**Treadmill gait trainer with a driven leg exoskeleton**

**Who needs it and why**
- We run rehabilitation clinics, and build and maintain our own training machines.
- After a stroke or spinal injury, patients relearn to walk while therapists move their legs by hand, which tires the therapists within minutes.
- The machine moves both legs through a walking pattern on a treadmill and carries part of the patient's weight.

**Patients**
- Up to 135 kg
- Hips 800 to 1,000 mm above the belt; thighs 370 to 450 mm long
- Pelvis 350 to 460 mm wide; legs 300 to 600 mm round

**Training**
- Hip from -20 to +40°, knee from 5 to 70°
- Steady torque: hip 35 N m, knee 20 N m; peaks 190 and 110 N m
- Joint speed: hip 130°/s, knee 200°/s
- Belt at least 500 x 1,400 mm, running at 2.5 km/h
- Weight relief of 15 to 80 kg, kept steady while the patient rises and falls by 40 mm each way
- Handrails settable from 800 to 950 mm above the belt

**Getting on and off**
- Wheelchairs up to 640 mm wide, on a slope of 10° at most
- Lifts the patient through 750 mm, and can let him down without mains

**Loads**
- Handrail 700 N in any direction; loaded wheelchair 2,500 N
- A seat for a therapist beside each leg, 1,000 N

**Place**
- Indoors, on finished floors that we may not drill
- 4.1 x 2.0 m while training, under a 3.0 m ceiling
- Comes in through doors 1,250 mm wide; 850 kg at most
- 230 V, 1,700 W; IEC 60601-1
- Takes our operator's console by Ethernet (RJ45)
- Our technicians service it on site with hand tools

**Volume**
- 60 a year

---

## Loads that size the machine

The patient weighs 135 x 9.81 = 1,324 N. That load can hang on the rope, stand on one slat, or sag onto the exoskeleton. The floor may not be drilled, so a flat steel frame must carry columns, treadmill and hoist. The rope hangs at x = -115 mm, between the columns at -1,115 and the floor rails' front ends at +745, so lifting does not tip the frame.

## Four choices of layout

| Problem | Chosen | Alternative and why it loses |
|---|---|---|
| Let the exoskeleton rise and fall with the pelvis | Parallelogram, 600 mm arms, 345 mm apart | Vertical slide of the same height: 48 kg held 0.6 m ahead presses its guides with 820 N each. At a friction of 0.1 the patient drags 160 N; the arms' pins drag less than 10 N |
| Drive a joint | Ball screw on a lever | Motor on the joint's axis: a 71 mm motor beside a 50 mm fork is over 120 mm wide before any gear, where the arms hang |
| Relieve weight | Springs, trimmed by a drive | 80 kg counterweight: at 1.26 steps a second and 40 mm its inertia adds 80 x 2.5 = 200 N each way |
| Carry the feet | Slats on rollers | Belt sliding on a deck: at a friction of 0.25 it drags with up to 330 N, which changes at every step, while belt and legs must keep time |

The parallelogram stands on a gate behind the patient. The gate swings 135° on the right column and clears the ramp for a wheelchair.

## Torque at both ends of the stride

All four leg joints and the weight relief use the same type of drive. A 150 W motor gives 0.18 N m steadily and 1 N m at peak. A 3:1 belt and a 4 mm lead at 90% turn this into 760 N and 4.2 kN; the load cell takes 5 kN.

- **Hip:** the lever is 66 mm at mid-stride and 51.5 mm at -25°. The worst place gives 39 N m steadily and 216 at peak.
- **Knee:** 42 mm at best and 31.5 mm when straight, so 24 and 132 N m.
- **Speed:** the screw runs at 169 mm/s. Where the levers are longest, that leaves 146°/s and 230°/s.

Each joint turns on a hardened 20 mm shaft in two needle bearings. Shoulders on the links meet their forks at -28 and +48° (hip) and -2 and 83° (knee), before a drive or cover is struck.

## Balancing 48 kg of exoskeleton

The exoskeleton, estimated at 48 kg, pulls with 471 x 0.6 = 283 N m, and the arms add a little. The gas spring pushes with 2,300 N on a 128 mm lever: 295 N m. A sprung pin runs free in a slot during walking and drops into a hole when the arms are raised to 80° for parking.

## Weight relief and hoist

The rope runs under a moving sheave, so the springs pull with twice the relief. The pair has 8.6 N/mm and is stretched by 30 to 220 mm, which gives 13 to 96 kg. A rise of 40 mm moves the sheave by 20 mm and changes the pull by 171 N, which the drive makes good.

The winch needs 1,324 x 0.04 = 53 N m of its 72. Its worm holds the load, and a battery lowers the patient when a cord is pulled. Each 70 x 4 arch tube, taken as a cantilever with half the load, sees 662 N x 1,135 mm / 12,950 mm³ = 58 MPa.

## Slats that must take no finger

There are 64 slats at a pitch of 60 mm, with 59 mm treads. Each is a tee whose rib hangs between the belts, so the tread lies close to them. Round a drum the gaps open to 7.8 mm, and IEC 60601-1 wants less than 8 for adults' fingers: the tolerances of treads and belts are still to be worked out. With 2,000 N in the middle of a 470 mm span, 235 N m / 2,205 mm³ gives 107 MPa. The ramp's tongue ends 3 mm from the slats.

## Fitting the patient

Thigh and shank telescope in 10 mm steps: 28 mm bars in 35 mm tubes, held by a pin, with a knob to take up play. Two handwheels set the pelvis width through a right- and left-handed screw. Seven cuff sizes, 46 to 100 mm in radius, fit any rod. The rods are square, so they cannot turn in their clamps.

## Materials and processes at 60 a year

| Pieces | Material | Process | What it asks of the shape |
|---|---|---|---|
| Frame, columns, gate, treadmill frame | S235 | sawn box section, laser-cut plate, welded | flat plates, square cuts; hinge bores reamed after welding |
| Hip beams, links, carriages | 6061-T6 | milled | outlines cut straight through |
| Leg tubes | 6061-T6 | sawn, welded | stock section |
| Sleeves, pins | C45 | turned | round, two set-ups; a flat is milled on the joints' shafts |
| Guide bushes | phosphor bronze | turned | bored over size for the press fit |
| Slats | 6061-T6 | extruded, milled | constant section |
| Side housings | ABS | vacuum formed | 3° draft, rounded edges |
| Drive covers | PA12 | powder printed | free shape, no tool |
| Cuff hoops | 6061-T6 | laser-cut, rolled | bends of seven thicknesses or more |
| Cuff rods | 42CrMo4 | bent | one 90° bend |

The plates that slide on pairs of guide rods have both seats bored in one set-up. Otherwise errors of distance would pinch the bushes.

Motors, screws, bearings, load cells, gas spring, winch, roller rails, toothed belts, controllers and the medical isolating transformer are bought.

## Cables and stopping

A trunk cable runs under the ramp and up the hinge side to the gate's box, where the leg controllers sit. Leads follow the upper arm to a junction box, and each leg unplugs at its hip cover. Stop buttons on both rails open the 48 V supply. The legs are freed only while the gate is shut and latched.

## Assembly and service

Floor frame and columns come first, then treadmill, posts, rails and ramp, arch, weight support, gate, arms, pelvis frame and legs, and last the harness and the pelvis belts. The gate's rest is set to the hung gate through slots. The side housings are notched round the posts. With the seat lifted out and the screws undone they slide off sideways, and the slat belts can be tensioned while the rails stand.

## Check against the brief

Three changes that this table calls for are not yet in the model: the thicker pelvis pads, a quicker relief drive, and a lock against turning on the rails' posts.

| Target | Verdict |
|---|---|
| 135 kg patient | Rope 14 kN for 1.32, winch 72 N m for 53, arch 58 MPa of 235: met. If he sags onto the exoskeleton: about 100 MPa in the gate and 140 in the lower arms, both estimated, to be tested |
| Hip height, thigh | Met: 729 to 1,110 mm; 350 to 470 mm |
| Pelvis width | Range met, 291 to 511 mm. At 350 mm the legs pass each other only in thigh cuffs for 440 mm round or less: missed for thicker thighs. Thicker pelvis pads must set the legs further apart, and come off for wide hips, as they take from the 511 mm; their thickness is to be worked out and the wider gait tested |
| Leg girth | Met: cuffs of 289 to 628 mm round |
| Joint range | Met: -25 to 45°, 0 to 80° |
| Steady torque | 39 and 24 N m at the worst place, for 35 and 20, if the motors keep their 0.18 N m inside closed covers: their heating there is to be worked out |
| Peak torque | Drives give 216 and 132 N m. A cuff hoop of 5 mm would yield near 220 N m at the hip (estimate), while mid-stride offers 280, so the controller limits the hip to 200: to be tested. That limit can fail in use, so the hoops are 6 mm thick: 220 x (6/5)² = 317 N m, which rests on the same estimate: a hoop is to be loaded to 280 |
| Joint speed | 146 and 230°/s; under load to be tested |
| Belt | Size met: 550 x 1,560 mm. Speed is held to 3.2 km/h; whether 2.5 is kept hangs on the 1,700 W below |
| Relief | Force and travel met: 13 to 96 kg, at least 46 mm each way; steadiness to be tested. At 1.26 steps a second the drive must follow at 158 of its 169 mm/s, which a quicker step uses up: a longer lead or a faster belt ratio is to be worked out |
| Rail height | Met: 703 to 1,070 mm |
| Wheelchair | Clear width and slope met: 710 mm between posts, 680 between the seats when swung outward, 9°. The slats are 550 mm wide, so wheels set wider run onto the side housings: to be tested. A tongue no wider than the slats would drop such wheels early, so it is 640 mm wide, with ribs 265 mm from the middle: 850 N on its edge, 52 mm from the rib, bends it with 138 MPa. Steel strips between the brackets carry the housings' inner edges: 850 N, 16 mm from the side plate, bends one with 45 MPa |
| Lift, lowering | Stroke met, 860 mm; battery lowering to be tested |
| Handrail 700 N | If one post takes all, 110 MPa in its inner bar and 98 in its tube; the pad at its foot is to be tested. Pushed sideways, the rail turns its two posts with 700 x 0.145 = 102 N m, and their collars hold about 105 by estimate. That is too close, so each post needs a lock against turning |
| Ramp 2,500 N | 850 N a wheel, 125 mm from the cheek, bends a cross tube with 54 MPa; the tongue is to be tested |
| Seat 1,000 N | Pivot 134 MPa with the load on the rim; bracket to be tested |
| Room | Met: 3,670 x 1,800 x 2,663 mm |
| Doors | Met: the arch is the largest part, 1,130 mm deep |
| 850 kg | About 650 kg estimated; to be weighed |
| 1,700 W | Running motors add up to 1,500 W, before losses: to be tested. At 80% they draw 1,500 / 0.8 = 1,875 W, so the control computer holds the draw to 1,700 W by slowing belt and legs together; whether that leaves 2.5 km/h is to be tested |
| IEC 60601-1 | To be tested, once leakage currents, insulation and the safety factors of all that hangs are worked out |
| No drilling, hand tools, console | Met: free-standing frame, RJ45 socket, and a leg comes off with two screws and its plugs. Pressed in, the joints' shafts and the drives' pins would need a press, so they slide in and set screws lock them. A shaft comes out once its potentiometer is levered off. Its screw bears on a flat, as a shaft that slips in its link misleads both tracks of its potentiometer. The wear of these fits is to be tested |

Trade-offs and open points:
- The open gate reaches 1.8 m to the right of the centre line. The brief gives the room only while training, so the clinics must be asked whether they have this much.
- Away from the walking position the lift's handle may need up to 130 N, by estimate.
- The frame has no levelling feet. This stays open: on an uneven floor it can rock, and feet or shims must be added unless the clinics' floors prove flat enough.
- The leg motors have no encoders; the second track of each joint's potentiometer is the check.

design.py (build123d, millimetres) builds the pieces and their assembly, and ends with product, the parts list, where each made piece names the folder of its shop programs. Part 1 of 6:

FILE: design.py
"""Treadmill gait trainer: a driven orthosis for both legs on a swing gate, a weight support and a slat treadmill."""

import functools
import itertools
import math
from collections import defaultdict
from contextlib import contextmanager

from build123d import *


# The patient walks toward +x and has his right side at -y.
UP, DOWN, FORE, AFT, LEFT, RIGHT = (0, 0, 1), (0, 0, -1), (1, 0, 0), (-1, 0, 0), (0, 1, 0), (0, -1, 0)
BOTH = (1, -1)
PITCH = {3: 0.5, 4: 0.7, 5: 0.8, 6: 1, 8: 1.25, 10: 1.5, 12: 1.75, 18: 1}  # ISO 261: coarse, but for M18 x 1
CLEAR = {3: 3.4, 4: 4.5, 5: 5.5, 6: 6.6, 8: 9, 10: 11, 12: 13.5}  # ISO 273 medium
TIGHT = 0.02  # a press fit's hole is reamed this much under its pin
PROUD = 0.04  # and a turned piece that is pressed in is left this much over
RING_FIT = 0.01  # a journal is this much over its bearing's bore: k5
GROMMET_HOLE = 20
SUNK_M4 = 8.96  # across the head, ISO 10642
RIVET_NUTS = {6: (9, 12), 8: (11, 15)}  # hole, and length as set
LEAD_IN = 0.4
ROD_POSITION = 0.03  # the bores for a pair of guide rods lie in zones this wide
BUSH_PLAY = 0.09  # a bronze bush is bored this much over its pin, and closes by half of it as it is pressed in

HIP_POSE = {"right": -2, "left": 15}
KNEE_POSE = {"right": 45, "left": 15}
ARM_POSE = -5

# Ranges
HIP_RANGE, KNEE_RANGE = (-28, 48), (-2, 83)  # from stop to stop; the controller keeps to -25..45 and 0..80
THIGH_RANGE, SHANK_TRAVEL, WIDTH_TRAVEL = (350, 470), (-30, 70), (-40, 70)
ARM_RANGE, GATE_SWING = (-17, 80), 135
PAD_LIFT, PAD_REACH, PELVIS_REACH, HOIST_RANGE = (-80, 90), (-20, 70), (-10, 40), (-320, 540)

# Linear drive; its stations are measured from the rear pivot
EYE_R, EYE_W, EYE_L, EYE_SLOT = 11, 14, 24, 14.4
DRIVE_PIN, NEEDLE_D, NEEDLE_W = 10, 14, 12  # needle bearing HK1012
STUD, STUD_L = 8, 9
CELL_D, CELL_AT, CELL_END = 26, 32, 50
GUIDE_D, GUIDE_FLANGE, GUIDE_PCD = 25, 46, 36
PLATE_AT, CASE_AT, BARREL_AT, BARREL_END, BARREL_W = 112, 118, 137, 176, 50
NUT_BEARING = (30, 42, 7)  # 71806: bore, outside, width
NUT_BEARINGS_AT, SHIM_T = (138.5, 168.5), 0.5
NUT_D, NUT_L, NUT_END, NUT_NOSE, NOSE_L = 22, 31, 190, 18, 8
SPIGOT_D, NUT_SET_AT, PULLEY_SET_AT = 22, 164, 126
SCREW_D, SCREW_LEAD, SCREW_L, COLLAR_T = 12, 4, 143, 4
MOTOR_X, MOTOR_D, MOTOR_L, MOTOR_SHAFT, MOTOR_PILOT, MOTOR_PCD = 52, 40, 71, 6, 15, 28
NUT_TEETH, MOTOR_TEETH, BELT_PITCH, BELT_AT, BELT_W = 48, 16, 3, 121.7, 9
CASE_OUTLINE = [(-30, -29, 8), (44, -29, 20), (75, -16, 14), (75, 16, 14), (44, 29, 20), (-30, 29, 8)]
CASE_SCREWS = [(-22.5, -22), (-22.5, 22), (33, -23.5), (33, 23.5)]
CASE_DOWELS, CASE_DOWEL, WINDOW_D, MOTOR_SLIDE = [(44, -21), (44, 21)], 3, 36, (-2, 0.5)
DRIVE_STROKE = (233, 318)  # between its eyes
CAP_SCREWS = [(19 * i, 19 * j) for i in BOTH for j in BOTH]

# Legs. A link is drawn with its joint at the origin, x forward, y up along it and z to the patient's right
LEG_Y, THIGH = 225, 400
BAR, TUBE, TUBE_WALL = 28, 35, 3.3
FORK_W, FORK_GAP, HIP_ROOF, KNEE_ROOF = 50, 30.1, 34, 30
FORK_CHEEK, LINK_CHEEK = (EYE_SLOT + FORK_W) / 4, (EYE_SLOT + BAR) / 4  # the middle of a cheek beside a drive's eye
JOINT_BEARING = (20, 26, 10)  # needle bearing HK2010: a stalled hip puts 4.5 kN on one, of the 8.2 that it bears
POT_SCREWS = [(0, 20), (0, -20)]
HIP_PIVOT, HIP_CRANK = (-282, 22), (-32, -58)  # lever 66
KNEE_PIVOT, KNEE_CRANK, CRANK_SLOT = (92, 258), (37, 20), (20, 15)  # lever 42
HIP_BOLTS, HIP_DOWEL, DOWEL_SEAT = [(-270, 59), (-220, 59)], 18, 6.5  # a hollow dowel round each screw carries the hip's torque
BOARD_AT, BOARD_SIZE, BOARD_SCREWS = (-121, 59), (108, 23), (-50, 50)
BOARD_PLUGS = {"pelvis": -38, "hip cell": -22, "hip angle": 14, "knee cell": 27, "knee angle": 40}
UPPER_THIGH_L, THIGH_TUBE, THIGH_LOCK = 293, (54, 240), 220
SHANK_SPIGOT, SHANK_TUBE, SHANK_LOCK, LOWER_SHANK = -85, (-225, -60), -210, (-335, -120)
INDEX_PITCH, INDEX_PIN, GROOVE_W, GROOVE_DEEP = 10, 6, 6.4, 4
HIP_COVER_SCREWS = [(-191, 59), (-40, 48)]
KNEE_COVER_SCREWS = [(-2, 38), (54, 236)]
SEAM_TABS, TAB_SCREW_AT, TAB_SEAT = [(157, 236), (128, -14)], 7, (-4.5, 0.5)

# Covers: outlines about their joints, and how far each shell stands from the middle of the leg
COVER_WALL, COVER_OUT, COVER_IN, COVER_BOSS, COVER_FLAT = 2.5, 46, 41, 51, 31
HIP_COVER = [(82, -3), (64, -56), (17, -80), (-36, -72), (-86, -59), (-124, -78), (-160, -101), (-215, -100), (-282, -72), (-313, -12), (-311, 66), (-272, 104), (-183, 104), (-110, 98), (-42, 88), (44, 59)]
KNEE_COVER = [(-15, -12), (-3, -54), (40, -73), (94, -59), (135, 0), (160, 97), (165, 192), (146, 262), (98, 291), (52, 270), (26, 222), (21, 150), (18, 90), (4, 36)]
KNEE_FLAT = [(-34, -30, 30), (60, -30, 14), (60, 194, 10), (-34, 194, 10)]
HIP_BOSS, KNEE_BOSS = ((0, 0), 54), ((27, -2), 54)

# Cuffs: height on the link, the limb's radius, and how far its middle lies inside the link
CUFFS = {"Thigh": (140, 80, 127), "Calf": (-155, 61, 109), "Ankle": (-312, 46, 109)}
SPARE_CUFFS = {"Small calf": 53, "Small thigh": 70, "Large thigh": 90, "Outsize thigh": 100}  # any size fits any rod; the seven take limbs of 260 to 650 mm round
SPARES_AT, SPARES_PITCH, SPARE_LEVER = (-300, 620), 270, 37  # they lie on the floor, and their wall rack is left off
CUFF_ROD, ROD_WAY, ROD_OUT, ROD_L = 12, 12.1, 11, 132
CLAMP = (26, 30, 26)
BAND_T, BAND_W, HOOP_T, HOOP_W, HOOP_FLAT, SWIVEL_T = 3, 64, 6, 50, 13, 2
SWIVEL_X, SWIVEL_W, SWIVEL_BAR, SWIVEL_RANGE, CUFF_STRAP_W = -6, 64, (10, 18), (-13, 13), 50
LIFTER_AT, LIFTER_STRAPS, STRAP_L, LIFT_SPRING_L, SLING_DROP = (146, -82), (60, 156), 140, 100, 72

# Parallelogram and pelvis frame. The frame's pieces are drawn about the middle of the hip axis, like the links
GATE_PIVOT, ARM_L, ARM_GAP, ARM_PIN, ARM_BUSH = (-1260, 1427), 600, 345, 12, 18
HOLDER_PIVOT = (-540, 225)
HOLDER_GAP, HOLDER_T, HOLDER_TOP = 60, 8, HOLDER_PIVOT[1] + 22
BRIDGE_X, BRIDGE_T, BRIDGE_SCREW_XS = (-512, -426), 12, (-503, -435)
HOOK_STUDS, HOOK_D, HOOK_DROP, KEEPER = [(-403, 170), (-403, -70)], 10, 14, (-403, 50)
GUIDE_X, GUIDE_YS, GUIDE_ROD, SPINDLE_Y, SPINDLE_D, SPINDLE_LEAD = -355, (170, -75), 20, 118, 14, 3
FRAME_W, FRAME_Y, END_PLATE_AT, END_PLATE_T = 60, (-105, 195), 225, 20
CARRIAGE_AT, CARRIAGE_T, BUSH_D, WIDTH_NUT_D = 105, 50, 26, 24
PAD_BRACKET_Y, PAD_BRACKET_SCREWS = 139, [(11 * i, 13 * j) for i in BOTH for j in BOTH]
MAST, MAST_X, MAST_Y, MAST_SCREWS = 30, -408, (-40, 490), (20, 120)
PAD_Y, PAD_X, SLIDER, PAD_ROD = 352, -205, 50, 20
LOCK_WHEEL, JUNCTION_AT, JUNCTION_GLANDS = (-500, -20), (-468, 130), (-12, 4, 20, 36)
SPRING_LUG, SPRING_FOOT, SPRING_PIN = (125, -30), (-1210, 1100), 8
ARM_STOP_AT, ARM_STOP_D = 100, 20
LIFT_LOCK_AT, QUADRANT_R, WALKING_SLOPE = 70, 86, 20

# Treadmill
DECK, DRUM_X, SLATS, SLAT_PITCH = 300, 780, 64, 60
SLAT_W, SLAT_T, SLAT_L, TREAD_W, TREAD_T = 58, 5, 550, 59, 4
SLAT_H, SLAT_WEB, SLAT_BULB, SLAT_RIB_L = 30, 4, (16, 5), 422
SLAT_SCREW_SUNK = 1  # the tip stays as far short of the face that runs on the rollers
BELT_Y, CARRIER_W, CARRIER_T, DRUM_SHAFT, DRUM_Z = 235, 40, 5, 35, 172
BELT_R = (SLATS * SLAT_PITCH - 4 * DRUM_X) / 2 / math.pi  # at the pitch line
WHEEL_R = BELT_R - 3.4  # AT10, 72 teeth, at their roots
SIDE_Y, SIDE_T = 280, 8
HOUSING_X, HOUSING_R, HOUSING_W, HOUSING_EDGE, HOUSING_T, HOUSING_DRAFT = 795, 115, 200, 20, 3.15, 3
HOUSING_STEP, HOUSING_FIELD_R, HOUSING_FIELD_EDGE = 12, 80, 10
CROSS_XS, CROSS_TUBE, END_XS, END_TUBE = (-200, 200), (40, 40), (-600, 600), (60, 120)
ROLLER_RAIL_H, ROLLER_PITCH, ROLLERS, RAIL_FLANGE = 40, 36, 38, 26
TREAD_MOTOR, TREAD_TEETH, TREAD_PITCH, TREAD_BELT_W, GEAR_SHAFT = (502, 158), (22, 48), 8, 30, 20
BRACKET_W, BRACKET_H, BRACKET_L, DECK_BRACKETS = 150, 50, 160, (-450, -225, 0, 225)
POST_X, POST_Y, POST_PLATE, POST_PLATE_T = 660, 385, (685, 370), 8
POST_SCREWS = [(i * 62, y) for i in BOTH for y in (-50, 45)]
POST_NOTCH, TRIM_R, TRIM_T, TRIM_SCREWS, END_SCREW = 80, 60, 2, [(-50, -80), (50, -80), (0, 50)], (755, 390)
POST_D, POST_WALL, POST_TOP, HEAD_H, INNER_D, INNER_POST = 60, 3, 890, 110, 35, (605, 1107)
RINGS, FIRST_RING, RING_PITCH, RING_W, RING_D = 8, 22, 50, 6, 31
EAR, EAR_GAP, GAP_FLOOR, HEAD_SPIGOT, HEAD_SLIT, CROSS_SLITS = (61, 25), 14, 28, 25, 2, (-50, -100)
LEVER_AT, LEVER_T, LEVER_SWING, CLAMP_THREAD, CLAMP_PIN = (42, -72), 12, 120, 12, 4
STAR_D, STAR_T, STAR_NOTCHES, STAR_ROOT, STAR_LOCK_Y, STAR_WASHER_T = 30, 10, 10, 26, 18.5, 5
PAWL_AT, PAWL_PIN, PAWL_T, PAWL_LEDGE, PAWL_SWING = (35, -18), 6, 13.6, -7.5, 12
PAWL_SPRING_Z, PAWL_SEATS, PAWL_SEAT_D = -38, (20.5, 35.5), 9
OFFSET, OFFSET_T, RAIL_D, RAIL_Z, RAIL_X = 145, 20, 40, 1197, (-665, 925)
SEAT_X, SEAT_Y, SEAT_D, SEAT_GAP, SEAT_THROW, SEAT_PIN, SEAT_POSE = 430, 420, 280, 28, 60, 25, {-1: -35, 1: 180}
STOP_BOXES = {-1: 265, 1: 325}
RAIL_LOOPS = {-1: (-20, 170), 1: (-30, 235)}
FOOT_X, FLOOR_RAIL_Y, FLOOR_RAIL = 665, 445, (80, 40)

# Columns, arch, gate and ramp
COLUMN_X, COLUMN_Y, COLUMN, COLUMN_TOP, FOOT_T, CAP_T = -1115, 580, (200, 120), 1462, 10, 12
ARCH_X, ARCH_D, ARCH_R, ARCH_TOP, ARCH_SHORT = -1090, 70, 250, 2620, 100
ARCH_SCREWS = [(x, 38 * j) for x in (-65, 75) for j in BOTH]
GATE_FACE, GATE_TUBE, GATE_LOW, GATE_END, GATE_GUSSET, HINGE = -1290, 40, 710, 600, (60, 5), (-1120, -700)
GATE_DEEP, GATE_WALL, GATE_EDGE = 60, 4, 6
HINGE_PIN, HINGE_BORE, HINGE_BUSH, HINGE_PLAY, HINGE_FLANGE_T, HINGE_LUG_T = 20, 22, 25, 0.2, 4, 20
HINGE_END_PLAY = 3
REST_T, REST_H, REST_GAP, REST_SETTING, REST_BRACKET_T = 8, 45, 0.3, 6, 10
REST_SCREW, REST_SCREW_SPAN, REST_SCREW_DROP = 8, 40, 25
BOX_W, BOX_DEEP, BOX_T = 200, 90, 4
LATCH_X, LATCH_Z, STRIKER_T, STRIKER_SLOT, GATE_SWITCH_AT, GATE_HOLD_R = GATE_FACE - 20, 1330, 8, (7, 16), 36, 130
COLUMN_PAD, COLUMN_PAD_T, BEAM_FLANGE_T = (180, 160), 15, 12
COLUMN_SCREWS = [(70 * i, z) for i in BOTH for z in (65, 135)]
RAMP_X, RAMP_TOP, RAMP_SLOPE, RAMP_Y, RAMP_T, RAMP_LUG_X = (-2720, -920), 287, 9, 400, 4, -1000

# Weight support, in its cabinet on the left column
ROPE_D, SHEAVE_R, SHEAVE_DROP, ROPE_Y = 8, 35, 55, 690
OUTRIGGER_Z, PLATE_T = (1925, 2005), 8
CABINET_W, CABINET_Y, CABINET_Z, CABINET_KNEE = 300, 960, (30, 1270), 1010
SHELF_Z, PRELOAD_Z, STAY_Z, RELIEF_Z, TOP_SHELF_Z = 240, 430, 700, 1030, 1200
RELIEF_RODS, RELIEF_SPRINGS, RELIEF_ROD, RELIEF_TRAVEL, PRELOAD_TRAVEL = 112, 62, 16, (-23, 33), (-90, 100)
ROD_SLOT = (RELIEF_ROD + 2, RELIEF_ROD + 0.05)
WINCH_R, WINCH_Z = 40, 140
RIB_X, RIB_T, RIB_DEEP = 92, 6, 40
BUFFER_D, BUFFER_H, BUFFER_Y, BUFFER_SEAT_T = 20, 20, -22, 6

# Harness
HARNESS_X, SPREADER_Z, SPREADER_L, SPREADER_TUBE, STRAP_Y, STRAP_X = -115, 2088, 430, 30, 160, 66
CARABINER_Z, VEST_Z, VEST_L, VEST_R, WEB_T = (1850, 1935), (1312, 1540), 290, 58, 3
WEB_EYE, EYELET_BORE, TAPE_T = 10, 9, 2


# ---------------------------------------------------------------- features


def at(point, way=UP, x=None):
    """A place at point whose z axis points along way."""
    return Location(Plane(Vector(point), x_dir=x, z_dir=way))


def polar(radius, angle):
    return Vector(radius * math.cos(math.radians(angle)), radius * math.sin(math.radians(angle)))


def ring_of(diameter, count, start=0):
    return [tuple(polar(diameter / 2, start + 360 * k / count))[:2] for k in range(count)]


def outline(corners):
    """A sketch through corners (x, y) or (x, y, radius)."""
    points, ends, edges = [Vector(*c[:2]) for c in corners], [], []
    for k, corner in enumerate(corners):
        here, radius = points[k], corner[2] if len(corner) > 2 else 0
        back, on = (points[k - 1] - here).normalized(), (points[(k + 1) % len(points)] - here).normalized()
        half = math.radians(back.get_angle(on)) / 2
        run = radius / math.tan(half)
        crown = here + (back + on).normalized() * (radius / math.sin(half) - radius) if radius else None
        ends.append((here + back * run, crown, here + on * run))
    for (start, crown, end), (following, _, _) in zip(ends, ends[1:] + ends[:1]):
        if crown is not None:
            edges.append(Edge.make_three_point_arc(start, crown, end))
        if (following - end).length > 1e-5:
            edges.append(Edge.make_line(end, following))
    return Face(Wire(edges))


def rect(x0, x1, y0, y1, r=0):
    return outline([(x0, y0, r), (x1, y0, r), (x1, y1, r), (x0, y1, r)])


def centred(w, h, r=0, x=0, y=0):
    return rect(x - w / 2, x + w / 2, y - h / 2, y + h / 2, r)


def wrap(r0, r1, span):
    """The sketch that a belt encloses round a circle at the origin and another at x = span."""
    lean = math.degrees(math.acos((r0 - r1) / span))
    far = Vector(span, 0)
    a, b, c, d = polar(r0, lean), polar(r0, -lean), far + polar(r1, -lean), far + polar(r1, lean)
    return Face(Wire([Edge.make_three_point_arc(a, (-r0, 0), b), Edge.make_line(b, c), Edge.make_three_point_arc(c, (span + r1, 0), d), Edge.make_line(d, a)]))


def strip(path, thickness):
    """The section of a bent strip whose middle runs through path: (x, y) at the ends, (x, y, radius) at each bend."""
    points, sides = [Vector(*p[:2]) for p in path], []
    ways = [(b - a).normalized() for a, b in zip(points, points[1:])]
    for side in BOTH:
        corners = []
        for k, point in enumerate(points):
            before, after = ways[max(k - 1, 0)], ways[min(k, len(ways) - 1)]
            mitre = Vector(UP).cross(before + after) / (1 + before.dot(after))
            radius = path[k][2] - side * math.copysign(thickness / 2, before.cross(after).Z) if len(path[k]) > 2 else 0
            corners.append((*tuple(point + mitre * side * thickness / 2)[:2], radius))
        sides += corners[::side]
    return outline(sides)


def fold(gap, near, far):
    """The path of a tape that is folded over a bar at the origin, with gap between its legs; they hang near and far."""
    half, bend = (gap + TAPE_T) / 2, 1.5 * TAPE_T
    return [(-half, -near), (-half, TAPE_T / 2, bend), (half, TAPE_T / 2, bend), (half, -far)]


def prism(sketch, start, end, mode=Mode.ADD, plane=Plane.XY):
    extrude(plane.offset(start) * sketch, end - start, dir=plane.z_dir, mode=mode)


def block(x0, x1, y0, y1, z0, z1, mode=Mode.ADD):
    prism(rect(x0, x1, y0, y1), z0, z1, mode)


def cut_block(*sizes):
    block(*sizes, mode=Mode.SUBTRACT)


def rod(point, way, diameter, length, mode=Mode.ADD):
    with Locations(at(point, way)):
        Cylinder(diameter / 2, length, align=(Align.CENTER, Align.CENTER, Align.MIN), mode=mode)


def hole(point, way, diameter, depth):
    rod(point, way, diameter, depth, Mode.SUBTRACT)


def holes(points, diameter, z0, z1):
    for x, y in points:
        hole((x, y, z0), UP, diameter, z1 - z0)


def tapped(point, way, size, depth):
    """A blind tapped hole; its core runs three pitches further."""
    hole(point, way, size, depth)
    hole(point, way, round(size - PITCH[size] + 0.01, 1), depth + 3 * PITCH[size])


def countersink(point, way, diameter, across):
    """A 90 degree mouth, across wide, on a hole of that diameter."""
    with Locations(at(point, way)):
        Cone(across / 2, diameter / 2, (across - diameter) / 2, align=(Align.CENTER, Align.CENTER, Align.MIN), mode=Mode.SUBTRACT)


def seat(point, way, diameter, depth):
    """A fitting bore with its lead-in."""
    hole(point, way, diameter, depth)
    countersink(point, way, diameter, diameter + 2 * LEAD_IN)


def turned(profile, mode=Mode.ADD, place=Location()):
    """Revolves corners (diameter, z) or (diameter, z, radius) about z."""
    sketch = outline([(p[0] / 2, *p[1:]) for p in profile])
    revolve(place * (Plane.XZ * sketch), Axis.Z.located(place), mode=mode)


def sleeve(outside, bore, z0, z1, lead=0.0):
    """A plain ring, with a lead-in on both outer edges."""
    rim = [(outside - 2 * lead, z0), (outside, z0 + lead), (outside, z1 - lead), (outside - 2 * lead, z1)] if lead else [(outside, z0), (outside, z1)]
    turned([(bore, z0), *rim, (bore, z1)])


def box_tube(w, h, wall, z0, z1, r=0):
    prism(centred(w, h, r), z0, z1)
    prism(centred(w - 2 * wall, h - 2 * wall, max(r - wall, 0)), z0, z1, Mode.SUBTRACT)


def wire_loop(corners, diameter, place=Location()):
    """A closed loop of round wire through corners (x, y, radius)."""
    path = outline(corners).outer_wire()
    section = Plane(path @ 0, z_dir=path % 0) * Face(Wire.make_circle(diameter / 2))
    add(place * Solid.sweep(section, path))


def toothed_wheel(outside, teeth, groove, z0, z1):
    rod((0, 0, z0), UP, outside, z1 - z0)
    with Locations((0, 0, (z0 + z1) / 2)), PolarLocations(outside / 2, teeth):
        Cylinder(groove / 2, z1 - z0, mode=Mode.SUBTRACT)


# ---------------------------------------------------------------- standard parts


def hex_socket(top, size, depth):
    prism(outline(ring_of(size / math.cos(math.pi / 6), 6)), top - depth, top, Mode.SUBTRACT)


def make_cap_screw(size, length):
    """ISO 4762."""
    head, key = {3: (5.5, 2.5), 4: (7, 3), 5: (8.5, 4), 6: (10, 5), 8: (13, 6), 10: (16, 8), 12: (18, 10)}[size]
    with BuildPart() as screw:
        turned([(0, -length), (size - 0.8, -length), (size, 0.4 - length), (size, 0), (head, 0), (head, 0.9 * size), (0.9 * head, size), (0, size)])
        hex_socket(size, key, 0.55 * size)
    return screw.part


def make_button_screw(size, length):
    """ISO 7380."""
    head, key = {3: (5.7, 2), 4: (7.6, 2.5), 5: (9.5, 3), 6: (10.5, 4), 8: (14, 5), 10: (17.5, 6)}[size]
    high = 0.55 * size
    with BuildPart() as screw:
        turned([(0, -length), (size - 0.8, -length), (size, 0.4 - length), (size, 0), (head, 0), (head, 0.15 * high), (0.8 * head, 0.62 * high), (0.48 * head, high), (0, high)])
        hex_socket(high, key, 0.6 * high)
    return screw.part


def make_countersunk_screw(size, length):
    """ISO 10642."""
    with BuildPart() as screw:
        turned([(0, -length), (size - 0.8, -length), (size, 0.4 - length), (size, -0.62 * size), (2.24 * size, 0), (0, 0)])
        hex_socket(0, {4: 2.5, 5: 3, 6: 4, 8: 5}[size], 0.44 * size)
    return screw.part


def make_set_screw(size, length):
    """ISO 4026."""
    with BuildPart() as screw:
        turned([(0, -length), (0.76 * size, -length), (size, 0.12 * size - length), (size, 0), (0, 0)])
        hex_socket(0, size / 2, 0.45 * size)
    return screw.part


def make_pin(size, length):
    """ISO 2338."""
    with BuildPart() as pin:
        sleeve(size, 0, 0, length, size / 10)
    return pin.part


def bearing_ring(outside, bore, width):
    with BuildPart() as ring:
        sleeve(outside, bore, 0, width)
    return ring.part


def coil_spring(sizes):
    return bearing_ring(sizes["outer"], sizes["outer"] - 2 * sizes["wire"], sizes["fitted_length"])


def make_washer_m8():
    """ISO 7089 M8."""
    return bearing_ring(16, 8.4, 1.6)


def make_nut_m4():
    """ISO 4032."""
    with BuildPart() as nut:
        prism(outline(ring_of(7 / math.cos(math.pi / 6), 6)), 0, 3.2)
        holes([(0, 0)], 4, 0, 3.2)
    return nut.part


def make_nut_m8():
    """ISO 4032."""
    with BuildPart() as nut:
        prism(outline(ring_of(13 / math.cos(math.pi / 6), 6)), 0, 6.8)
        holes([(0, 0)], 8, 0, 6.8)
    return nut.part


def make_hex_bolt_m8(length):
    """ISO 4017."""
    with BuildPart() as bolt:
        turned([(0, -length), (6.8, -length), (8, 0.6 - length), (8, 0), (0, 0)])
        prism(outline(ring_of(13 / math.cos(math.pi / 6), 6)), 0, 5.3)
    return bolt.part


def make_lock_nut_m10():
    """ISO 7040."""
    with BuildPart() as nut:
        prism(outline(ring_of(16 / math.cos(math.pi / 6), 6)), 0, 8.4)
        rod((0, 0, 8.4), UP, 15, 3)
        holes([(0, 0)], 10, 0, 11.4)
    return nut.part


def rivet_nut(size):
    """Its small head lies flush at z = 0; the bulge behind the wall is left off."""
    outside, length = RIVET_NUTS[size]
    with BuildPart() as nut:
        turned([(size + 0.5, 0), (outside + PROUD, 0), (outside + PROUD, 1 - length), (outside - 1, -length), (size, -length), (size, -4), (size + 0.5, -4)])
    return nut.part


def make_rivet_nut_m6():
    return rivet_nut(6)


def make_rivet_nut_m8():
    return rivet_nut(8)


def grommet(wall, bore, seat=GROMMET_HOLE):
    """Its flange lies on z = 0, and its lip behind the wall."""
    with BuildPart() as part:
        turned([(bore, -wall - 3), (seat - 1, -wall - 3), (seat + 1.4, -wall - 0.6), (seat + 1.4, -wall), (seat, -wall), (seat, 0), (seat + 5, 0), (seat + 4, 2), (bore, 2)])
    return part.part


def make_earth_tag():
    """Ring terminal M4; its wire leaves along x."""
    with BuildPart() as tag:
        prism(outline([(-4, -4, 4), (4, -4, 3), (9, -2), (9, 2), (4, 4, 3), (-4, 4, 4)]), 0, 0.8)
        rod((8, 0, 2.2), FORE, 4.4, 8)
        holes([(0, 0)], 4.3, 0, 0.8)
    return tag.part


def make_earth_stud():
    """Self-clinching stud M4 x 10."""
    with BuildPart() as part:
        rod((0, 0, 0), UP, 4, 10)
    return part.part


def cable_tie(width, height, edge, cable):
    """Round a tube and a cable that lies on its +y face."""
    with BuildPart() as tie:
        for gap, mode in ((1, Mode.ADD), (0, Mode.SUBTRACT)):
            x, y = width / 2 + gap, height / 2 + gap
            prism(outline([(-x, -y, edge + gap), (x, -y, edge + gap), (x, y + 1, 2 + gap), (cable / 3, y + cable, 4 + gap), (-cable / 3, y + cable, 4 + gap), (-x, y + 1, 2 + gap)]), -2.5, 2.5, mode)
    return tie.part


def tube_plug(w, h, wall, r):
    with BuildPart() as plug:
        prism(centred(w, h, r), 0, 3)
        prism(centred(w - 2 * wall + 0.06, h - 2 * wall + 0.06, r - wall + 0.1), -10, 0)
        prism(centred(w - 2 * wall - 4, h - 2 * wall - 4, 1), -10, 0, Mode.SUBTRACT)
    return plug.part


def round_plug(outside, bore):
    with BuildPart() as plug:
        turned([(0, 0), (bore - 4, 0), (bore - 4, -12), (bore - 1, -12), (bore + 0.08, -11), (bore + 0.08, 0), (outside, 0), (outside, 5, 3), (0, 6)])
    return plug.part


def knob_with_stud(stud, length, head):
    """A knob of the profile head on a stud that points to -z."""
    with BuildPart() as knob:
        turned([(0, -length), (stud - 1, -length), (stud, 0.5 - length), (stud, 0), *head])
    return knob.part


def make_lock_knob():
    return knob_with_stud(6, 20, [(12, 0), (12, 7), (24, 10, 2), (24, 20, 4), (0, 20)])


def make_ball_knob():
    return knob_with_stud(8, 26, [(12, 0), (12, 14), (36, 14, 11), (36, 50, 17.9), (0, 50)])


def make_clamp_lever():
    with BuildPart() as lever:
        add(knob_with_stud(6, 14, [(12, 0), (14, 20, 2), (0, 22)]))
        prism(outline([(0, 10), (48, 24, 2.5), (47, 30, 2.5), (0, 21)]), -4, 4, plane=Plane.XZ)
    return lever.part


def plunger_body(size, pin, neck):
    """The body of an index plunger, which bears on z = 0."""
    with BuildPart() as body:
        turned([(pin + 0.1, -neck), (size, -neck), (size, 0), (size + 4, 0), (size + 4, 12), (pin + 0.1, 12), (pin + 0.1, 10), (pin + 2, 10), (pin + 2, -1), (pin + 0.1, -1)])
    return body.part


def plunger_pin(size, pin, neck):
    with BuildPart() as part:
        turned([(0, -neck - 10), (pin - 1, -neck - 10), (pin, -neck - 9.5), (pin, -1), (pin + 1.8, -1), (pin + 1.8, 2), (pin, 2), (pin, 12.2), (size + 4, 12.2), (2 * size + 1, 18, 2), (2 * size + 1, 25, 3), (0, 25)])
    return part.part


PLUNGER, LIFT_PLUNGER = (10, INDEX_PIN, 7), (12, 8, 13)  # thread, pin, and the thread's length
LATCH_SENSOR = (0, 24, 6)  # where its lead leaves


def make_plunger_body():
    return plunger_body(*PLUNGER)


def make_plunger_pin():
    return plunger_pin(*PLUNGER)


def make_lift_plunger_body():
    return plunger_body(*LIFT_PLUNGER)


def make_lift_plunger_pin():
    return plunger_pin(*LIFT_PLUNGER)


def make_latch_plunger_body():
    """Its sensor closes only while the pin is within 1 mm of right out."""
    with BuildPart() as body:
        add(plunger_body(*PLUNGER))
        rod(LATCH_SENSOR, RIGHT, 7, LATCH_SENSOR[1] - 5)
    return body.part


def make_latch_plunger_pin():
    return plunger_pin(*PLUNGER)


HUB_SET_AT = 8


def make_handwheel():
    """Two-spoked handwheel 100 with a handle; its steel hub has a 10 mm bore with a flat, and a set screw."""
    with BuildPart() as wheel:
        with Locations((0, 0, 22)):
            Torus(43, 7)
        rod((0, 0, 0), UP, 26, 26)
        block(-42, 42, -8, 8, 18, 25)
        turned([(0, 24), (11, 24), (11, 34), (17, 40), (19, 84, 6), (0, 84)], place=Pos(43, 0, 0))
        hole((0, 0, 0), UP, 10.04, 22)
        block(-6, 6, 4, 6, 0, 22)
        hole((0, 3, HUB_SET_AT), LEFT, 5, 10)
    return wheel.part


def make_lock_wheel():
    with BuildPart() as wheel:
        with Locations((0, 0, 17)):
            Torus(43, 7)
        turned([(0, -20), (9, -20), (10, -19.5), (10, 0), (26, 0), (26, 22), (0, 22)])
        block(-8, 8, -42, 42, 13, 20)
    return wheel.part


# ---------------------------------------------------------------- linear drive, five alike
# Drawn along z from the rear pivot, with the motor at +x.
# Belt 3 : 1 and a lead of 4 at 90 % give 760 N steadily and 4200 N at peak, and 169 mm/s at 7600 rpm.


def pulley_diameter(teeth, pitch=BELT_PITCH):
    """The outside of an HTD pulley."""
    return teeth * pitch / math.pi - {3: 0.76, 8: 1.37}[pitch]


def make_drive_eye():
    with BuildPart() as eye:
        prism(outline([(-EYE_R, -EYE_R, EYE_R), (EYE_R, -EYE_R, EYE_R), (EYE_R, 8, 20), (8, EYE_L), (-8, EYE_L), (-EYE_R, 8, 20)]), -EYE_W / 2, EYE_W / 2, plane=Plane.XZ)
        seat((0, EYE_W / 2, 0), RIGHT, NEEDLE_D - 0.03, EYE_W)
        tapped((0, 0, EYE_L), DOWN, STUD, STUD_L + 2)
    return eye.part


def make_needle_bearing():
    return bearing_ring(NEEDLE_D + 0.02, DRIVE_PIN + 0.04, NEEDLE_W)


def make_load_cell():
    """The rear eye is turned into line on its long stud, and locked there by a nut."""
    with BuildPart() as cell:
        turned([(0, EYE_L - STUD_L), (STUD, EYE_L - STUD_L), (STUD, CELL_AT), (CELL_D - 2, CELL_AT), (CELL_D, CELL_AT + 1), (CELL_D, CELL_END - 1), (CELL_D - 2, CELL_END), (STUD, CELL_END), (STUD, CELL_END + STUD_L), (0, CELL_END + STUD_L)])
    return cell.part


def make_guide_cylinder():
    flange, floor = PLATE_AT - 5, CELL_END + STUD_L + 1
    with BuildPart() as guide:
        turned([(STUD, CELL_END), (GUIDE_D - 2, CELL_END), (GUIDE_D, CELL_END + 1), (GUIDE_D, flange), (GUIDE_FLANGE, flange), (GUIDE_FLANGE, PLATE_AT), (17, PLATE_AT), (16, PLATE_AT - 0.5), (16, floor), (STUD, floor)])
        holes(ring_of(GUIDE_PCD, 4), CLEAR[4], flange, PLATE_AT)
    return guide.part


def motor_screws():
    return [(MOTOR_X + x, y) for x, y in ring_of(MOTOR_PCD, 3, 60)]


def make_motor_plate():
    """The motor slides in its slots: inward to take the belt, and outward to tension it."""
    inward, outward = MOTOR_SLIDE
    with BuildPart() as plate:
        prism(outline(CASE_OUTLINE), PLATE_AT, CASE_AT)
        holes([(0, 0)], 16, PLATE_AT, CASE_AT)
        for (x, y), d in [((MOTOR_X, 0), MOTOR_PILOT + 0.1), *[(point, CLEAR[3] + 0.2) for point in motor_screws()]]:
            prism(rect(x + inward - d / 2, x + outward + d / 2, y - d / 2, y + d / 2, d / 2), PLATE_AT, CASE_AT, Mode.SUBTRACT)
        holes(ring_of(GUIDE_PCD, 4), 4, PLATE_AT, CASE_AT)
        holes(CASE_SCREWS, CLEAR[4], PLATE_AT, CASE_AT)
        holes(CASE_DOWELS, CASE_DOWEL + 0.02, PLATE_AT, CASE_AT)
    return plate.part


def make_nut_housing():
    pocket_end, shoulder = BARREL_AT - 3, NUT_BEARINGS_AT[0]
    with BuildPart() as housing:
        prism(outline(CASE_OUTLINE), CASE_AT, BARREL_AT)
        prism(centred(BARREL_W, BARREL_W, 8), BARREL_AT, BARREL_END)
        prism(wrap(25.5, 12, MOTOR_X), CASE_AT, pocket_end, Mode.SUBTRACT)
        holes([(MOTOR_X, 0)], WINDOW_D, CASE_AT, BARREL_AT)  # the belt and the motor's screws are reached here
        holes(CASE_DOWELS, CASE_DOWEL - TIGHT, CASE_AT, BARREL_AT)
        seat((0, 0, BARREL_END), DOWN, NUT_BEARING[1] + 0.01, BARREL_END - shoulder)  # H7: the outer rings slide
        holes([(0, 0)], 38, pocket_end, shoulder)
        hole((-30, 0, PULLEY_SET_AT), FORE, 5, 8)  # for the key of the pulley's set screw
        for x, y in CASE_SCREWS:
            tapped((x, y, CASE_AT), UP, 4, 12)
        for x, y in CAP_SCREWS:
            tapped((x, y, BARREL_END), DOWN, 4, 10)
    return housing.part


def make_barrel_cap():
    with BuildPart() as cap:
        prism(centred(BARREL_W + 2, BARREL_W + 2, 7), BARREL_END, BARREL_END + 4)
        holes([(0, 0)], 38, BARREL_END, BARREL_END + 4)
        holes(CAP_SCREWS, CLEAR[4], BARREL_END, BARREL_END + 4)
    return cap.part


def make_bearing_shim():
    """Peeled until the cap clamps the outer rings and their spacer."""
    return bearing_ring(NUT_BEARING[1] - 0.2, 38, SHIM_T)


def make_bearing_spacer():
    """0.02 shorter than the sleeve's shoulder, so that the cap, drawn tight, preloads the nut's bearings."""
    rear, front = NUT_BEARINGS_AT
    return bearing_ring(NUT_BEARING[1] - 0.2, 38, front - rear - NUT_BEARING[2] - 0.02)


def make_belt_plug():
    with BuildPart() as plug:
        turned([(0, 0), (WINDOW_D - 3, 0), (WINDOW_D - 3, -3), (WINDOW_D - 0.6, -3), (WINDOW_D + 0.5, -2), (WINDOW_D + 0.5, 0), (WINDOW_D + 2, 0), (WINDOW_D + 2, 1), (0, 1)])
    return plug.part


def make_nut_sleeve():
    """The ball nut's nose is screwed into its floor, which carries the thrust both ways; a set screw locks it."""
    journal, (rear, front), width = NUT_BEARING[0] + RING_FIT, NUT_BEARINGS_AT, NUT_BEARING[2]
    start, floor, core = BELT_AT - 0.7, NUT_END - NUT_L, NUT_NOSE - PITCH[NUT_NOSE]
    with BuildPart() as part:
        turned([(core, start), (SPIGOT_D - 1, start), (SPIGOT_D, start + 0.5), (SPIGOT_D, start + 11), (journal - 1, start + 11), (journal, start + 11.5), (journal, rear + width), (33, rear + width),
                (33, front), (journal, front), (journal, BARREL_END - 0.5), (journal - 1, BARREL_END), (NUT_D + 1, BARREL_END), (NUT_D + 0.05, BARREL_END - 0.5), (NUT_D + 0.05, floor),
                (NUT_NOSE, floor), (NUT_NOSE, floor - NOSE_L - 2), (core, floor - NOSE_L - 2)])
        hole((17, 0, NUT_SET_AT), AFT, 5, 8)
    return part.part


def make_nut_bearing_inner():
    return bearing_ring(34, NUT_BEARING[0], NUT_BEARING[2])


def make_nut_bearing_outer():
    return bearing_ring(NUT_BEARING[1], 34.1, NUT_BEARING[2])


def make_ball_nut():
    with BuildPart() as nut:
        sleeve(NUT_D, SCREW_D + 0.1, NUT_END - NUT_L, NUT_END, 0.6)
        sleeve(NUT_NOSE, SCREW_D + 0.1, NUT_END - NUT_L - NOSE_L, NUT_END - NUT_L)
    return nut.part


def make_ball_screw():
    """Drawn from the centre of its eye toward the tail."""
    with BuildPart() as screw:
        turned([(0, EYE_L - STUD_L), (STUD, EYE_L - STUD_L), (STUD, EYE_L), (SCREW_D, EYE_L), (SCREW_D, EYE_L + SCREW_L - 1), (SCREW_D - 2, EYE_L + SCREW_L), (0, EYE_L + SCREW_L)])
        tapped((0, 0, EYE_L + SCREW_L), DOWN, 5, 11)
    return screw.part


def make_screw_collar():
    """On the screw's tail, it keeps the screw from leaving its nut."""
    with BuildPart() as collar:
        turned([(CLEAR[5], 0), (15, 0), (15, COLLAR_T), (11.2, COLLAR_T), (CLEAR[5], COLLAR_T - (11.2 - CLEAR[5]) / 2)])
    return collar.part


def make_nut_pulley():
    outside, start = pulley_diameter(NUT_TEETH), BELT_AT - 0.7
    with BuildPart() as pulley:
        toothed_wheel(outside, NUT_TEETH, 1.9, start, start + 10)
        rod((0, 0, start + 10), UP, outside + 3, 1)
        hole((0, 0, start), UP, SPIGOT_D + 0.02, 11)
        hole((0, 0, PULLEY_SET_AT), FORE, 4, outside)
    return pulley.part


def make_motor_pulley():
    outside, start = pulley_diameter(MOTOR_TEETH), BELT_AT - 1.4
    with BuildPart() as pulley:
        rod((0, 0, start), UP, outside + 3, 1)
        toothed_wheel(outside, MOTOR_TEETH, 1.9, start + 1, start + 11)
        hole((0, 0, start), UP, MOTOR_SHAFT - TIGHT, 11)
        block(2.5, 4, -2, 2, start, start + 11)
    return pulley.part


def toothed_belt(d0, d1, span, back, z0, z1):
    with BuildPart() as belt:
        prism(wrap(d0 / 2 + back, d1 / 2 + back, span), z0, z1)
        prism(wrap(d0 / 2, d1 / 2, span), z0, z1, Mode.SUBTRACT)
    return belt.part


def make_drive_belt():
    return toothed_belt(pulley_diameter(NUT_TEETH), pulley_diameter(MOTOR_TEETH), MOTOR_X, 1.2, BELT_AT, BELT_AT + BELT_W)


def make_motor():
    tail = PLATE_AT - MOTOR_L
    with BuildPart() as motor:
        turned([(0, tail), (MOTOR_D - 2, tail), (MOTOR_D, tail + 1), (MOTOR_D, PLATE_AT), (MOTOR_PILOT, PLATE_AT), (MOTOR_PILOT, PLATE_AT + 2), (MOTOR_SHAFT + 0.1, PLATE_AT + 2), (MOTOR_SHAFT + 0.1, PLATE_AT - 10), (24.4, PLATE_AT - 10), (24.4, tail + 10), (0, tail + 10)])
        holes(ring_of(MOTOR_PCD, 3, 60), 3, PLATE_AT - 6, PLATE_AT)
        for side in BOTH:
            block(-2, 2, 12 * side - 0.4, 12 * side + 0.4, tail - 5, tail)
    return motor.part


def make_motor_rotor():
    tail, tip = PLATE_AT - MOTOR_L, BELT_AT + 9.6
    with BuildPart() as rotor:
        turned([(0, tail + 10.2), (24, tail + 10.2), (24, PLATE_AT - 10.2), (MOTOR_SHAFT, PLATE_AT - 10.2), (MOTOR_SHAFT, tip), (0, tip)])
        cut_block(2.5, 4, -3, 3, CASE_AT, tip)
    return rotor.part


# ---------------------------------------------------------------- legs


def fork_bores():
    """One bore through both cheeks of a hip or knee fork for its bearings, and the potentiometer's screws."""
    holes(POT_SCREWS, 3, -FORK_W / 2, FORK_W / 2)
    for side in BOTH:
        seat((0, 0, side * FORK_W / 2), (0, 0, -side), JOINT_BEARING[1] - TIGHT, FORK_W / 2)


def stop_face(roof, turn, *xs):
    """Corners (x, radius) of a link that lie on its fork's roof when it has turned so far."""
    return [(*tuple(Vector(x, roof).rotate(Axis.Z, -turn))[:2], radius) for x, radius in xs]


def dowel_seats(half):
    """For the hollow dowels of the hip's screws; on both faces, so that one piece serves left and right."""
    for side, bolt in itertools.product(BOTH, HIP_BOLTS):
        seat((*bolt, side * half), (0, 0, -side), HIP_DOWEL + 0.03, DOWEL_SEAT)


def cover_threads(points):
    for x, y in points:
        for side in BOTH:
            tapped((x, y, side * FORK_W / 2), (0, 0, -side), 4, 10)


def make_hip_beam():
    half, (x, y), (w, h) = FORK_W / 2, BOARD_AT, BOARD_SIZE
    with BuildPart() as beam:
        prism(outline([(-298, 7, 15), (-268, 7, 12), (-262, 40, 10), (-48, 40, 16), (-28, 12, 30), (-28, -28, 28), (28, -28, 28), (28, 46, 30), (-90, 78, 120), (-298, 78, 14)]), -half, half)
        cut_block(-60, 40, -40, HIP_ROOF, -FORK_GAP / 2, FORK_GAP / 2)
        cut_block(-310, -250, 0, 38, -EYE_SLOT / 2, EYE_SLOT / 2)
        for z0, z1 in ((5, half), (-half, -5)):  # the board lies in the outer pocket
            prism(centred(w + 6, h + 4, 5.5, x, y), z0, z1, Mode.SUBTRACT)
        fork_bores()
        seat((*HIP_PIVOT, half), DOWN, DRIVE_PIN + 0.02, FORK_W)
        hole((*HIP_PIVOT, FORK_CHEEK), AFT, 5, 30)  # for the pin's set screw
        holes(HIP_BOLTS, 10, -half, half)
        dowel_seats(half)
        holes([(x + dx, y) for dx in BOARD_SCREWS], 3, -5, 5)
        cover_threads(HIP_COVER_SCREWS)
    return beam.part


def length_setting(first, last):
    """Index holes through a leg bar, and the groove in its rear face whose ends stop it on the lock knob."""
    holes([(0, y) for y in range(first, last + 1, INDEX_PITCH)], INDEX_PIN + 0.1, -BAR / 2, BAR / 2)
    prism(rect(first - 3, last + 3, -GROOVE_W / 2, GROOVE_W / 2, 3.1), -BAR / 2, GROOVE_DEEP - BAR / 2, Mode.SUBTRACT, Plane.YZ)


SHAFT_FLAT, SHAFT_LOCK = 9, polar(1, -35)  # the flat's distance from the joint's axis, and the way that its set screw looks


def link_bores(crank):
    """The joint's shaft and the drive's pin slide in, and a set screw locks each."""
    seat((0, 0, BAR / 2), DOWN, JOINT_BEARING[0] + 0.02, BAR)
    seat((*crank, BAR / 2), DOWN, DRIVE_PIN + 0.02, BAR)
    hole(SHAFT_LOCK * 45, -SHAFT_LOCK, 6, 40)
    hole((*crank, LINK_CHEEK), RIGHT, 4, 30)


def make_upper_thigh():
    """Its two shoulders meet the roof of the hip's fork at the ends of its range."""
    half, flexed, extended = BAR / 2, stop_face(HIP_ROOF, HIP_RANGE[1], (24, 2), (10, 6)), stop_face(HIP_ROOF, HIP_RANGE[0], (-10, 6), (-24, 2))
    with BuildPart() as thigh:
        prism(outline([(half, -UPPER_THIGH_L), (half, -36, 30), *flexed, *extended, (-20, -20, 14), (-47, -50, 12), (-43, -72, 12), (-half, -78, 8), (-half, -UPPER_THIGH_L)]), -half, half)
        cut_block(-60, -18, -100, 30, -EYE_SLOT / 2, EYE_SLOT / 2)
        link_bores(HIP_CRANK)
        length_setting(THIGH_LOCK - THIGH_RANGE[1], THIGH_LOCK - THIGH_RANGE[0])
    return thigh.part

def leg_tube(ends, lock):
    with BuildPart() as tube:
        prism(centred(TUBE, TUBE), *ends, plane=Plane.ZX)
        prism(centred(TUBE - 2 * TUBE_WALL, TUBE - 2 * TUBE_WALL), *ends, Mode.SUBTRACT, Plane.ZX)
        holes([(0, lock)], 6.5, -TUBE / 2, TUBE / 2)
        hole((-TUBE / 2, lock, 0), FORE, CLEAR[6], TUBE_WALL)
    return tube.part


def make_knob_pad():
    """It gives a lock knob its thread on the rear face of a leg tube."""
    with BuildPart() as pad:
        prism(centred(24, 22, 4), 0, 10)
        holes([(0, 0)], 6, 0, 10)
    return pad.part


def make_thigh_tube():
    return leg_tube(THIGH_TUBE, THIGH_LOCK)


def make_shank_tube():
    return leg_tube(SHANK_TUBE, SHANK_LOCK)


def make_knee_fork():
    top = THIGH_TUBE[0]
    with BuildPart() as fork:
        prism(outline([(-26, -26, 26), (26, -26, 26), (26, 12, 20), (21, 30, 20), (21, top), (-26, top)]), -FORK_W / 2, FORK_W / 2)
        cut_block(-40, 40, -40, KNEE_ROOF, -FORK_GAP / 2, FORK_GAP / 2)
        fork_bores()
        cover_threads(KNEE_COVER_SCREWS[:1])
    return fork.part


def straddle(lock):
    """The jaw that goes round a leg tube, with the plunger's thread in both cheeks."""
    cut_block(-30, TUBE / 2, lock - 60, lock + 60, -TUBE / 2, TUBE / 2)
    holes([(0, lock)], 10, -FORK_W / 2, FORK_W / 2)


def make_drive_bracket():
    low, top = THIGH_LOCK - 20, THIGH_TUBE[1] - 3
    with BuildPart() as bracket:
        prism(outline([(-13, low, 3), (34, low, 10), (74, 244, 8), (106, 244, 13), (106, 272, 13), (72, 272, 20), (30, top, 10), (-13, top, 3)]), -FORK_W / 2, FORK_W / 2)
        straddle(THIGH_LOCK)
        cut_block(76, 120, low, 290, -EYE_SLOT / 2, EYE_SLOT / 2)
        seat((*KNEE_PIVOT, FORK_W / 2), DOWN, DRIVE_PIN + 0.02, FORK_W)
        hole((*KNEE_PIVOT, FORK_CHEEK), FORE, 5, 20)  # for the pin's set screw
        cover_threads(KNEE_COVER_SCREWS[1:])
    return bracket.part


def make_lock_block():
    with BuildPart() as lock:
        prism(rect(-13, 26, SHANK_LOCK - 12, SHANK_LOCK + 14, 3), -FORK_W / 2, FORK_W / 2)
        straddle(SHANK_LOCK)
    return lock.part


def make_shank_head():
    """Its upper edge meets the roof of the knee fork just past straight, and its heel at full bend."""
    half, straight, bent = BAR / 2, stop_face(KNEE_ROOF, -KNEE_RANGE[0], (24, 10), (10, 4)), stop_face(KNEE_ROOF, -KNEE_RANGE[1], (-10, 4), (-23, 2))
    with BuildPart() as head:
        prism(outline([(half, SHANK_SPIGOT), (half, -22, 12), (52, 10, 12), (46, 36, 12), *straight, (-20, 19, 18), *bent, (-half, -36, 30), (-half, SHANK_SPIGOT)]), -half, half)
        cut_block(CRANK_SLOT[0], 60, -40, 50, -EYE_SLOT / 2, EYE_SLOT / 2)
        cut_block(-40, 60, CRANK_SLOT[1], 50, -EYE_SLOT / 2, EYE_SLOT / 2)
        link_bores(KNEE_CRANK)
    return head.part


def make_lower_shank():
    with BuildPart() as shank:
        prism(centred(BAR, BAR), *LOWER_SHANK, plane=Plane.ZX)
        length_setting(SHANK_LOCK + SHANK_TRAVEL[0], SHANK_LOCK + SHANK_TRAVEL[1])
    return shank.part


def make_joint_shaft(stock=0.0):
    """Hardened and ground: it slides into the link, where a set screw on its flat locks it, and the needles run on it. Its outer end takes the potentiometer's shaft."""
    d, half = JOINT_BEARING[0] + 2 * stock, FORK_W / 2
    with BuildPart() as shaft:
        turned([(0, -half), (JOINT_BEARING[0] - 1.2, -half), (d, 0.6 + stock - half), (d, half - 0.6 - stock), (JOINT_BEARING[0] - 1.2, half), (6 - TIGHT, half), (6 - TIGHT, half - 14), (0, half - 14)])
        cut_block(SHAFT_FLAT, JOINT_BEARING[0], -JOINT_BEARING[0], JOINT_BEARING[0], -4, 4)
    return shaft.part


def make_joint_bearing():
    bore, outside, width = JOINT_BEARING
    return bearing_ring(outside + 0.02, bore + 0.04, width - 0.1)


def make_thrust_washer():
    return bearing_ring(35, JOINT_BEARING[0] + 0.2, 1)


def make_potentiometer():
    face = FORK_W / 2
    with BuildPart() as pot:
        prism(centred(30, 49, 14), face, face + 2.5)
        rod((0, 0, face), UP, 24, 15)
        hole((0, 0, face), UP, 22, 1)
        hole((0, 0, face), UP, 6.15, 10)
        hole((0, 0, face + 5), UP, 14.2, 5)
        holes(POT_SCREWS, CLEAR[3], face, face + 2.5)
    return pot.part


def make_potentiometer_shaft():
    face = FORK_W / 2
    with BuildPart() as shaft:
        turned([(0, face - 10), (5, face - 10), (6.05, face - 9.5), (6.05, face + 5.1), (14, face + 5.1), (14, face + 9.9), (0, face + 9.9)])
    return shaft.part


def make_sensor_board():
    """Amplifies the two load cells of a leg and passes on its potentiometers."""
    with BuildPart() as board:
        prism(centred(*BOARD_SIZE, 4), 0, 1.6)
        holes([(x, 0) for x in BOARD_SCREWS], 3.2, 0, 1.6)
    return board.part


def make_board_spacer():
    return bearing_ring(6, 3.2, 4)


# ---------------------------------------------------------------- drive covers

CROWN = [(0, 0), (0.3, 0.4), (0.55, 2), (0.75, 6), (0.9, 12.5), (1, 22)]  # share of the height, and how far the outline has drawn in there


def pebble(points, height, wall=0.0):
    """The flowing body of a shell, lofted over its outline; with wall, the room inside it."""
    rim = Edge.make_spline([Vector(p) for p in points], periodic=True)
    turn = math.copysign(1, sum(a[0] * b[1] - b[0] * a[1] for a, b in zip(points, points[1:] + points[:1])))
    spots = [(rim @ (k / 28), Vector(UP).cross(rim % (k / 28)) * turn) for k in range(28)]
    sections = []
    for share, inset in CROWN:
        z = share * (height - wall) - (1 if wall and not share else 0)
        inset += wall * (1 - 0.6 * share**4)
        sections.append(Wire([Edge.make_spline([p + inward * inset + Vector(0, 0, z) for p, inward in spots], periodic=True, parameters=list(range(29)))]))
    return Solid.make_loft(sections)


def raised(sketch, height, edge, wall=0.0):
    """A raised field with a rounded edge; with wall, the room under it."""
    with BuildPart() as field:
        prism(Face(sketch.outer_wire().offset_2d(-wall)) if wall else sketch, -1 if wall else 0, height - wall)
        fillet(field.edges().group_by(Axis.Z)[-1], edge - wall)
    return field.part


def shell(points, height, fields):
    """A hollow shell with raised fields (sketch, height, edge radius)."""
    for wall, mode in ((0, Mode.ADD), (COVER_WALL, Mode.SUBTRACT)):
        add(pebble(points, height, wall), mode=mode)
        for field in fields:
            add(raised(*field, wall), mode=mode)


def cover_bosses(points, tops):
    """Sunk screw seats that stand on the link."""
    face = FORK_W / 2
    for (x, y), top in zip(points, tops):
        rod((x, y, face), UP, 13, top - face)
        hole((x, y, face), UP, CLEAR[4], 3)
        hole((x, y, face + 3), UP, 8.5, 40)


def seam_spots():
    """Where a tab joins the halves of a knee cover: z looks out of the seam, and x across it."""
    rim = Edge.make_spline([Vector(p) for p in KNEE_COVER], periodic=True)
    shares = [min((k / 400 for k in range(400)), key=lambda t: (rim @ t - Vector(near)).length) for near in SEAM_TABS]
    return [at(rim @ t, (rim % t).cross(Vector(UP)), UP) for t in shares]


def make_seam_tab():
    with BuildPart() as tab:
        prism(centred(2 * TAB_SCREW_AT + 10, 10, 3), TAB_SEAT[0] - 3, TAB_SEAT[0])
        holes([(side * TAB_SCREW_AT, 0) for side in BOTH], 3, TAB_SEAT[0] - 3, TAB_SEAT[0])
    return tab.part


def leg_plug():
    """Round keyed plug with its bend relief, whose socket is bonded into the hip cover."""
    with BuildPart() as plug:
        turned([(0, 0), (11, 0), (12, 0.5), (12, 18), (14, 18), (14, 40), (9, 56), (0, 56)])
    return plug.part


def make_motor_plug():
    return leg_plug()


def make_sensor_plug():
    return leg_plug()


def disc(centre, radius):
    return Face(Wire.make_circle(radius, Plane(centre)))


HIP_PLUGS = {"Motor plug": (-232, -86, 9), "Sensor plug": (-208, -90, 9)}
HIP_OUTLET, KNEE_INLET = Vector(76, -10, 0), Vector(128, 270, 0)


@functools.cache
def hip_shell(outer):
    height = COVER_OUT if outer else COVER_IN
    with BuildPart() as cover:
        shell(HIP_COVER, height, [(disc(*HIP_BOSS), COVER_BOSS, 9)] if outer else [])
        cover_bosses(HIP_COVER_SCREWS, [height - 1, height - 1])
        cut_block(-72, 90, -100, -28, -1, BAR / 2 + 2)  # the thigh swings here
        hole(HIP_OUTLET - Vector(10, 0), FORE, 16, 30)
        for point in HIP_PLUGS.values() if outer else []:
            hole(point, RIGHT, 12.2, 30)
        if not outer:
            prism(rect(-289, -201, 42, 76, 7), 0, height, Mode.SUBTRACT)
    return cover.part


@functools.cache
def knee_shell(outer):
    height, cuff_y = COVER_OUT if outer else COVER_IN - 3, CUFFS["Thigh"][0]
    fields = [(outline(KNEE_FLAT), COVER_FLAT, 8)]
    if outer:
        fields += [(disc(*KNEE_BOSS), COVER_BOSS, 9), (rect(-26, 52, cuff_y - 21, cuff_y + 21, 7), COVER_OUT + 2, 5)]
    else:
        fields += [(rect(62, 122, 90, 225, 28), COVER_IN + 2, 5)]
    with BuildPart() as cover:
        shell(KNEE_COVER, height, fields)
        cover_bosses(KNEE_COVER_SCREWS, [COVER_BOSS - 3 if outer else COVER_FLAT - 0.5, height - 0.5])
        cut_block(-40, 46, 189, 262, -1, FORK_W / 2 + 1)  # the thigh tube and its lock come out here
        cut_block(-40, 24, -90, 26, -1, TUBE / 2 + 1.5)  # the shank swings here
        rod(KNEE_INLET + polar(2, 55), polar(1, 55), 23, 12)  # a collar round the leads
        cut_block(100, 160, 250, 300, -20, 0)
        hole(KNEE_INLET - polar(15, 55), polar(1, 55), 16, 40)
        for spot in seam_spots():
            inside = Plane(spot * Pos(TAB_SCREW_AT, 0, TAB_SEAT[0]))
            rod(inside.origin, inside.z_dir, 9, TAB_SEAT[1] - TAB_SEAT[0])
            hole(inside.origin, inside.z_dir, CLEAR[3], 10)
        if outer:
            hole((-40, cuff_y, TUBE / 2 + ROD_OUT), FORE, CUFF_ROD + 7, 25)
            hole((0, cuff_y, COVER_FLAT), UP, 15, 20)
    return cover.part


def mirrored(shape):
    with BuildPart() as twin:
        add(shape)
        mirror(about=Plane.XY, mode=Mode.REPLACE)
    return twin.part


def make_right_hip_cover():
    return hip_shell(True)


def make_left_hip_cover():
    return mirrored(hip_shell(True))


def make_left_hip_liner():
    return hip_shell(False)


def make_right_hip_liner():
    return mirrored(hip_shell(False))


def make_right_knee_cover():
    return knee_shell(True)


def make_left_knee_cover():
    return mirrored(knee_shell(True))


def make_left_knee_liner():
    return knee_shell(False)


def make_right_knee_liner():
    return mirrored(knee_shell(False))


# ---------------------------------------------------------------- cuffs and foot lifters

HOOP_SCREWS, SWIVEL_PIN = (-14, 14), 5.5


def rod_clamp(height):
    """It stands on z = 0; the square rod runs through it along x, and the lever's stud bears on the rod."""
    w, _, t = CLAMP
    prism(centred(w, height, 3), 0, t)
    prism(centred(ROD_WAY, ROD_WAY, 0, 0, ROD_OUT), -w / 2, w / 2, Mode.SUBTRACT, Plane.YZ)
    hole((0, 0, t), DOWN, 6, t - ROD_OUT)


def make_leg_clamp():
    with BuildPart() as clamp:
        rod_clamp(CLAMP[1])
    return clamp.part


def make_hoop_clamp():
    with BuildPart() as clamp:
        rod_clamp(HOOP_W - 10)
        for y in HOOP_SCREWS:
            tapped((0, y, 0), UP, 4, 10)
    return clamp.part


ROD_BEND, ROD_ACROSS, ROD_EDGE = 24, 190, 1
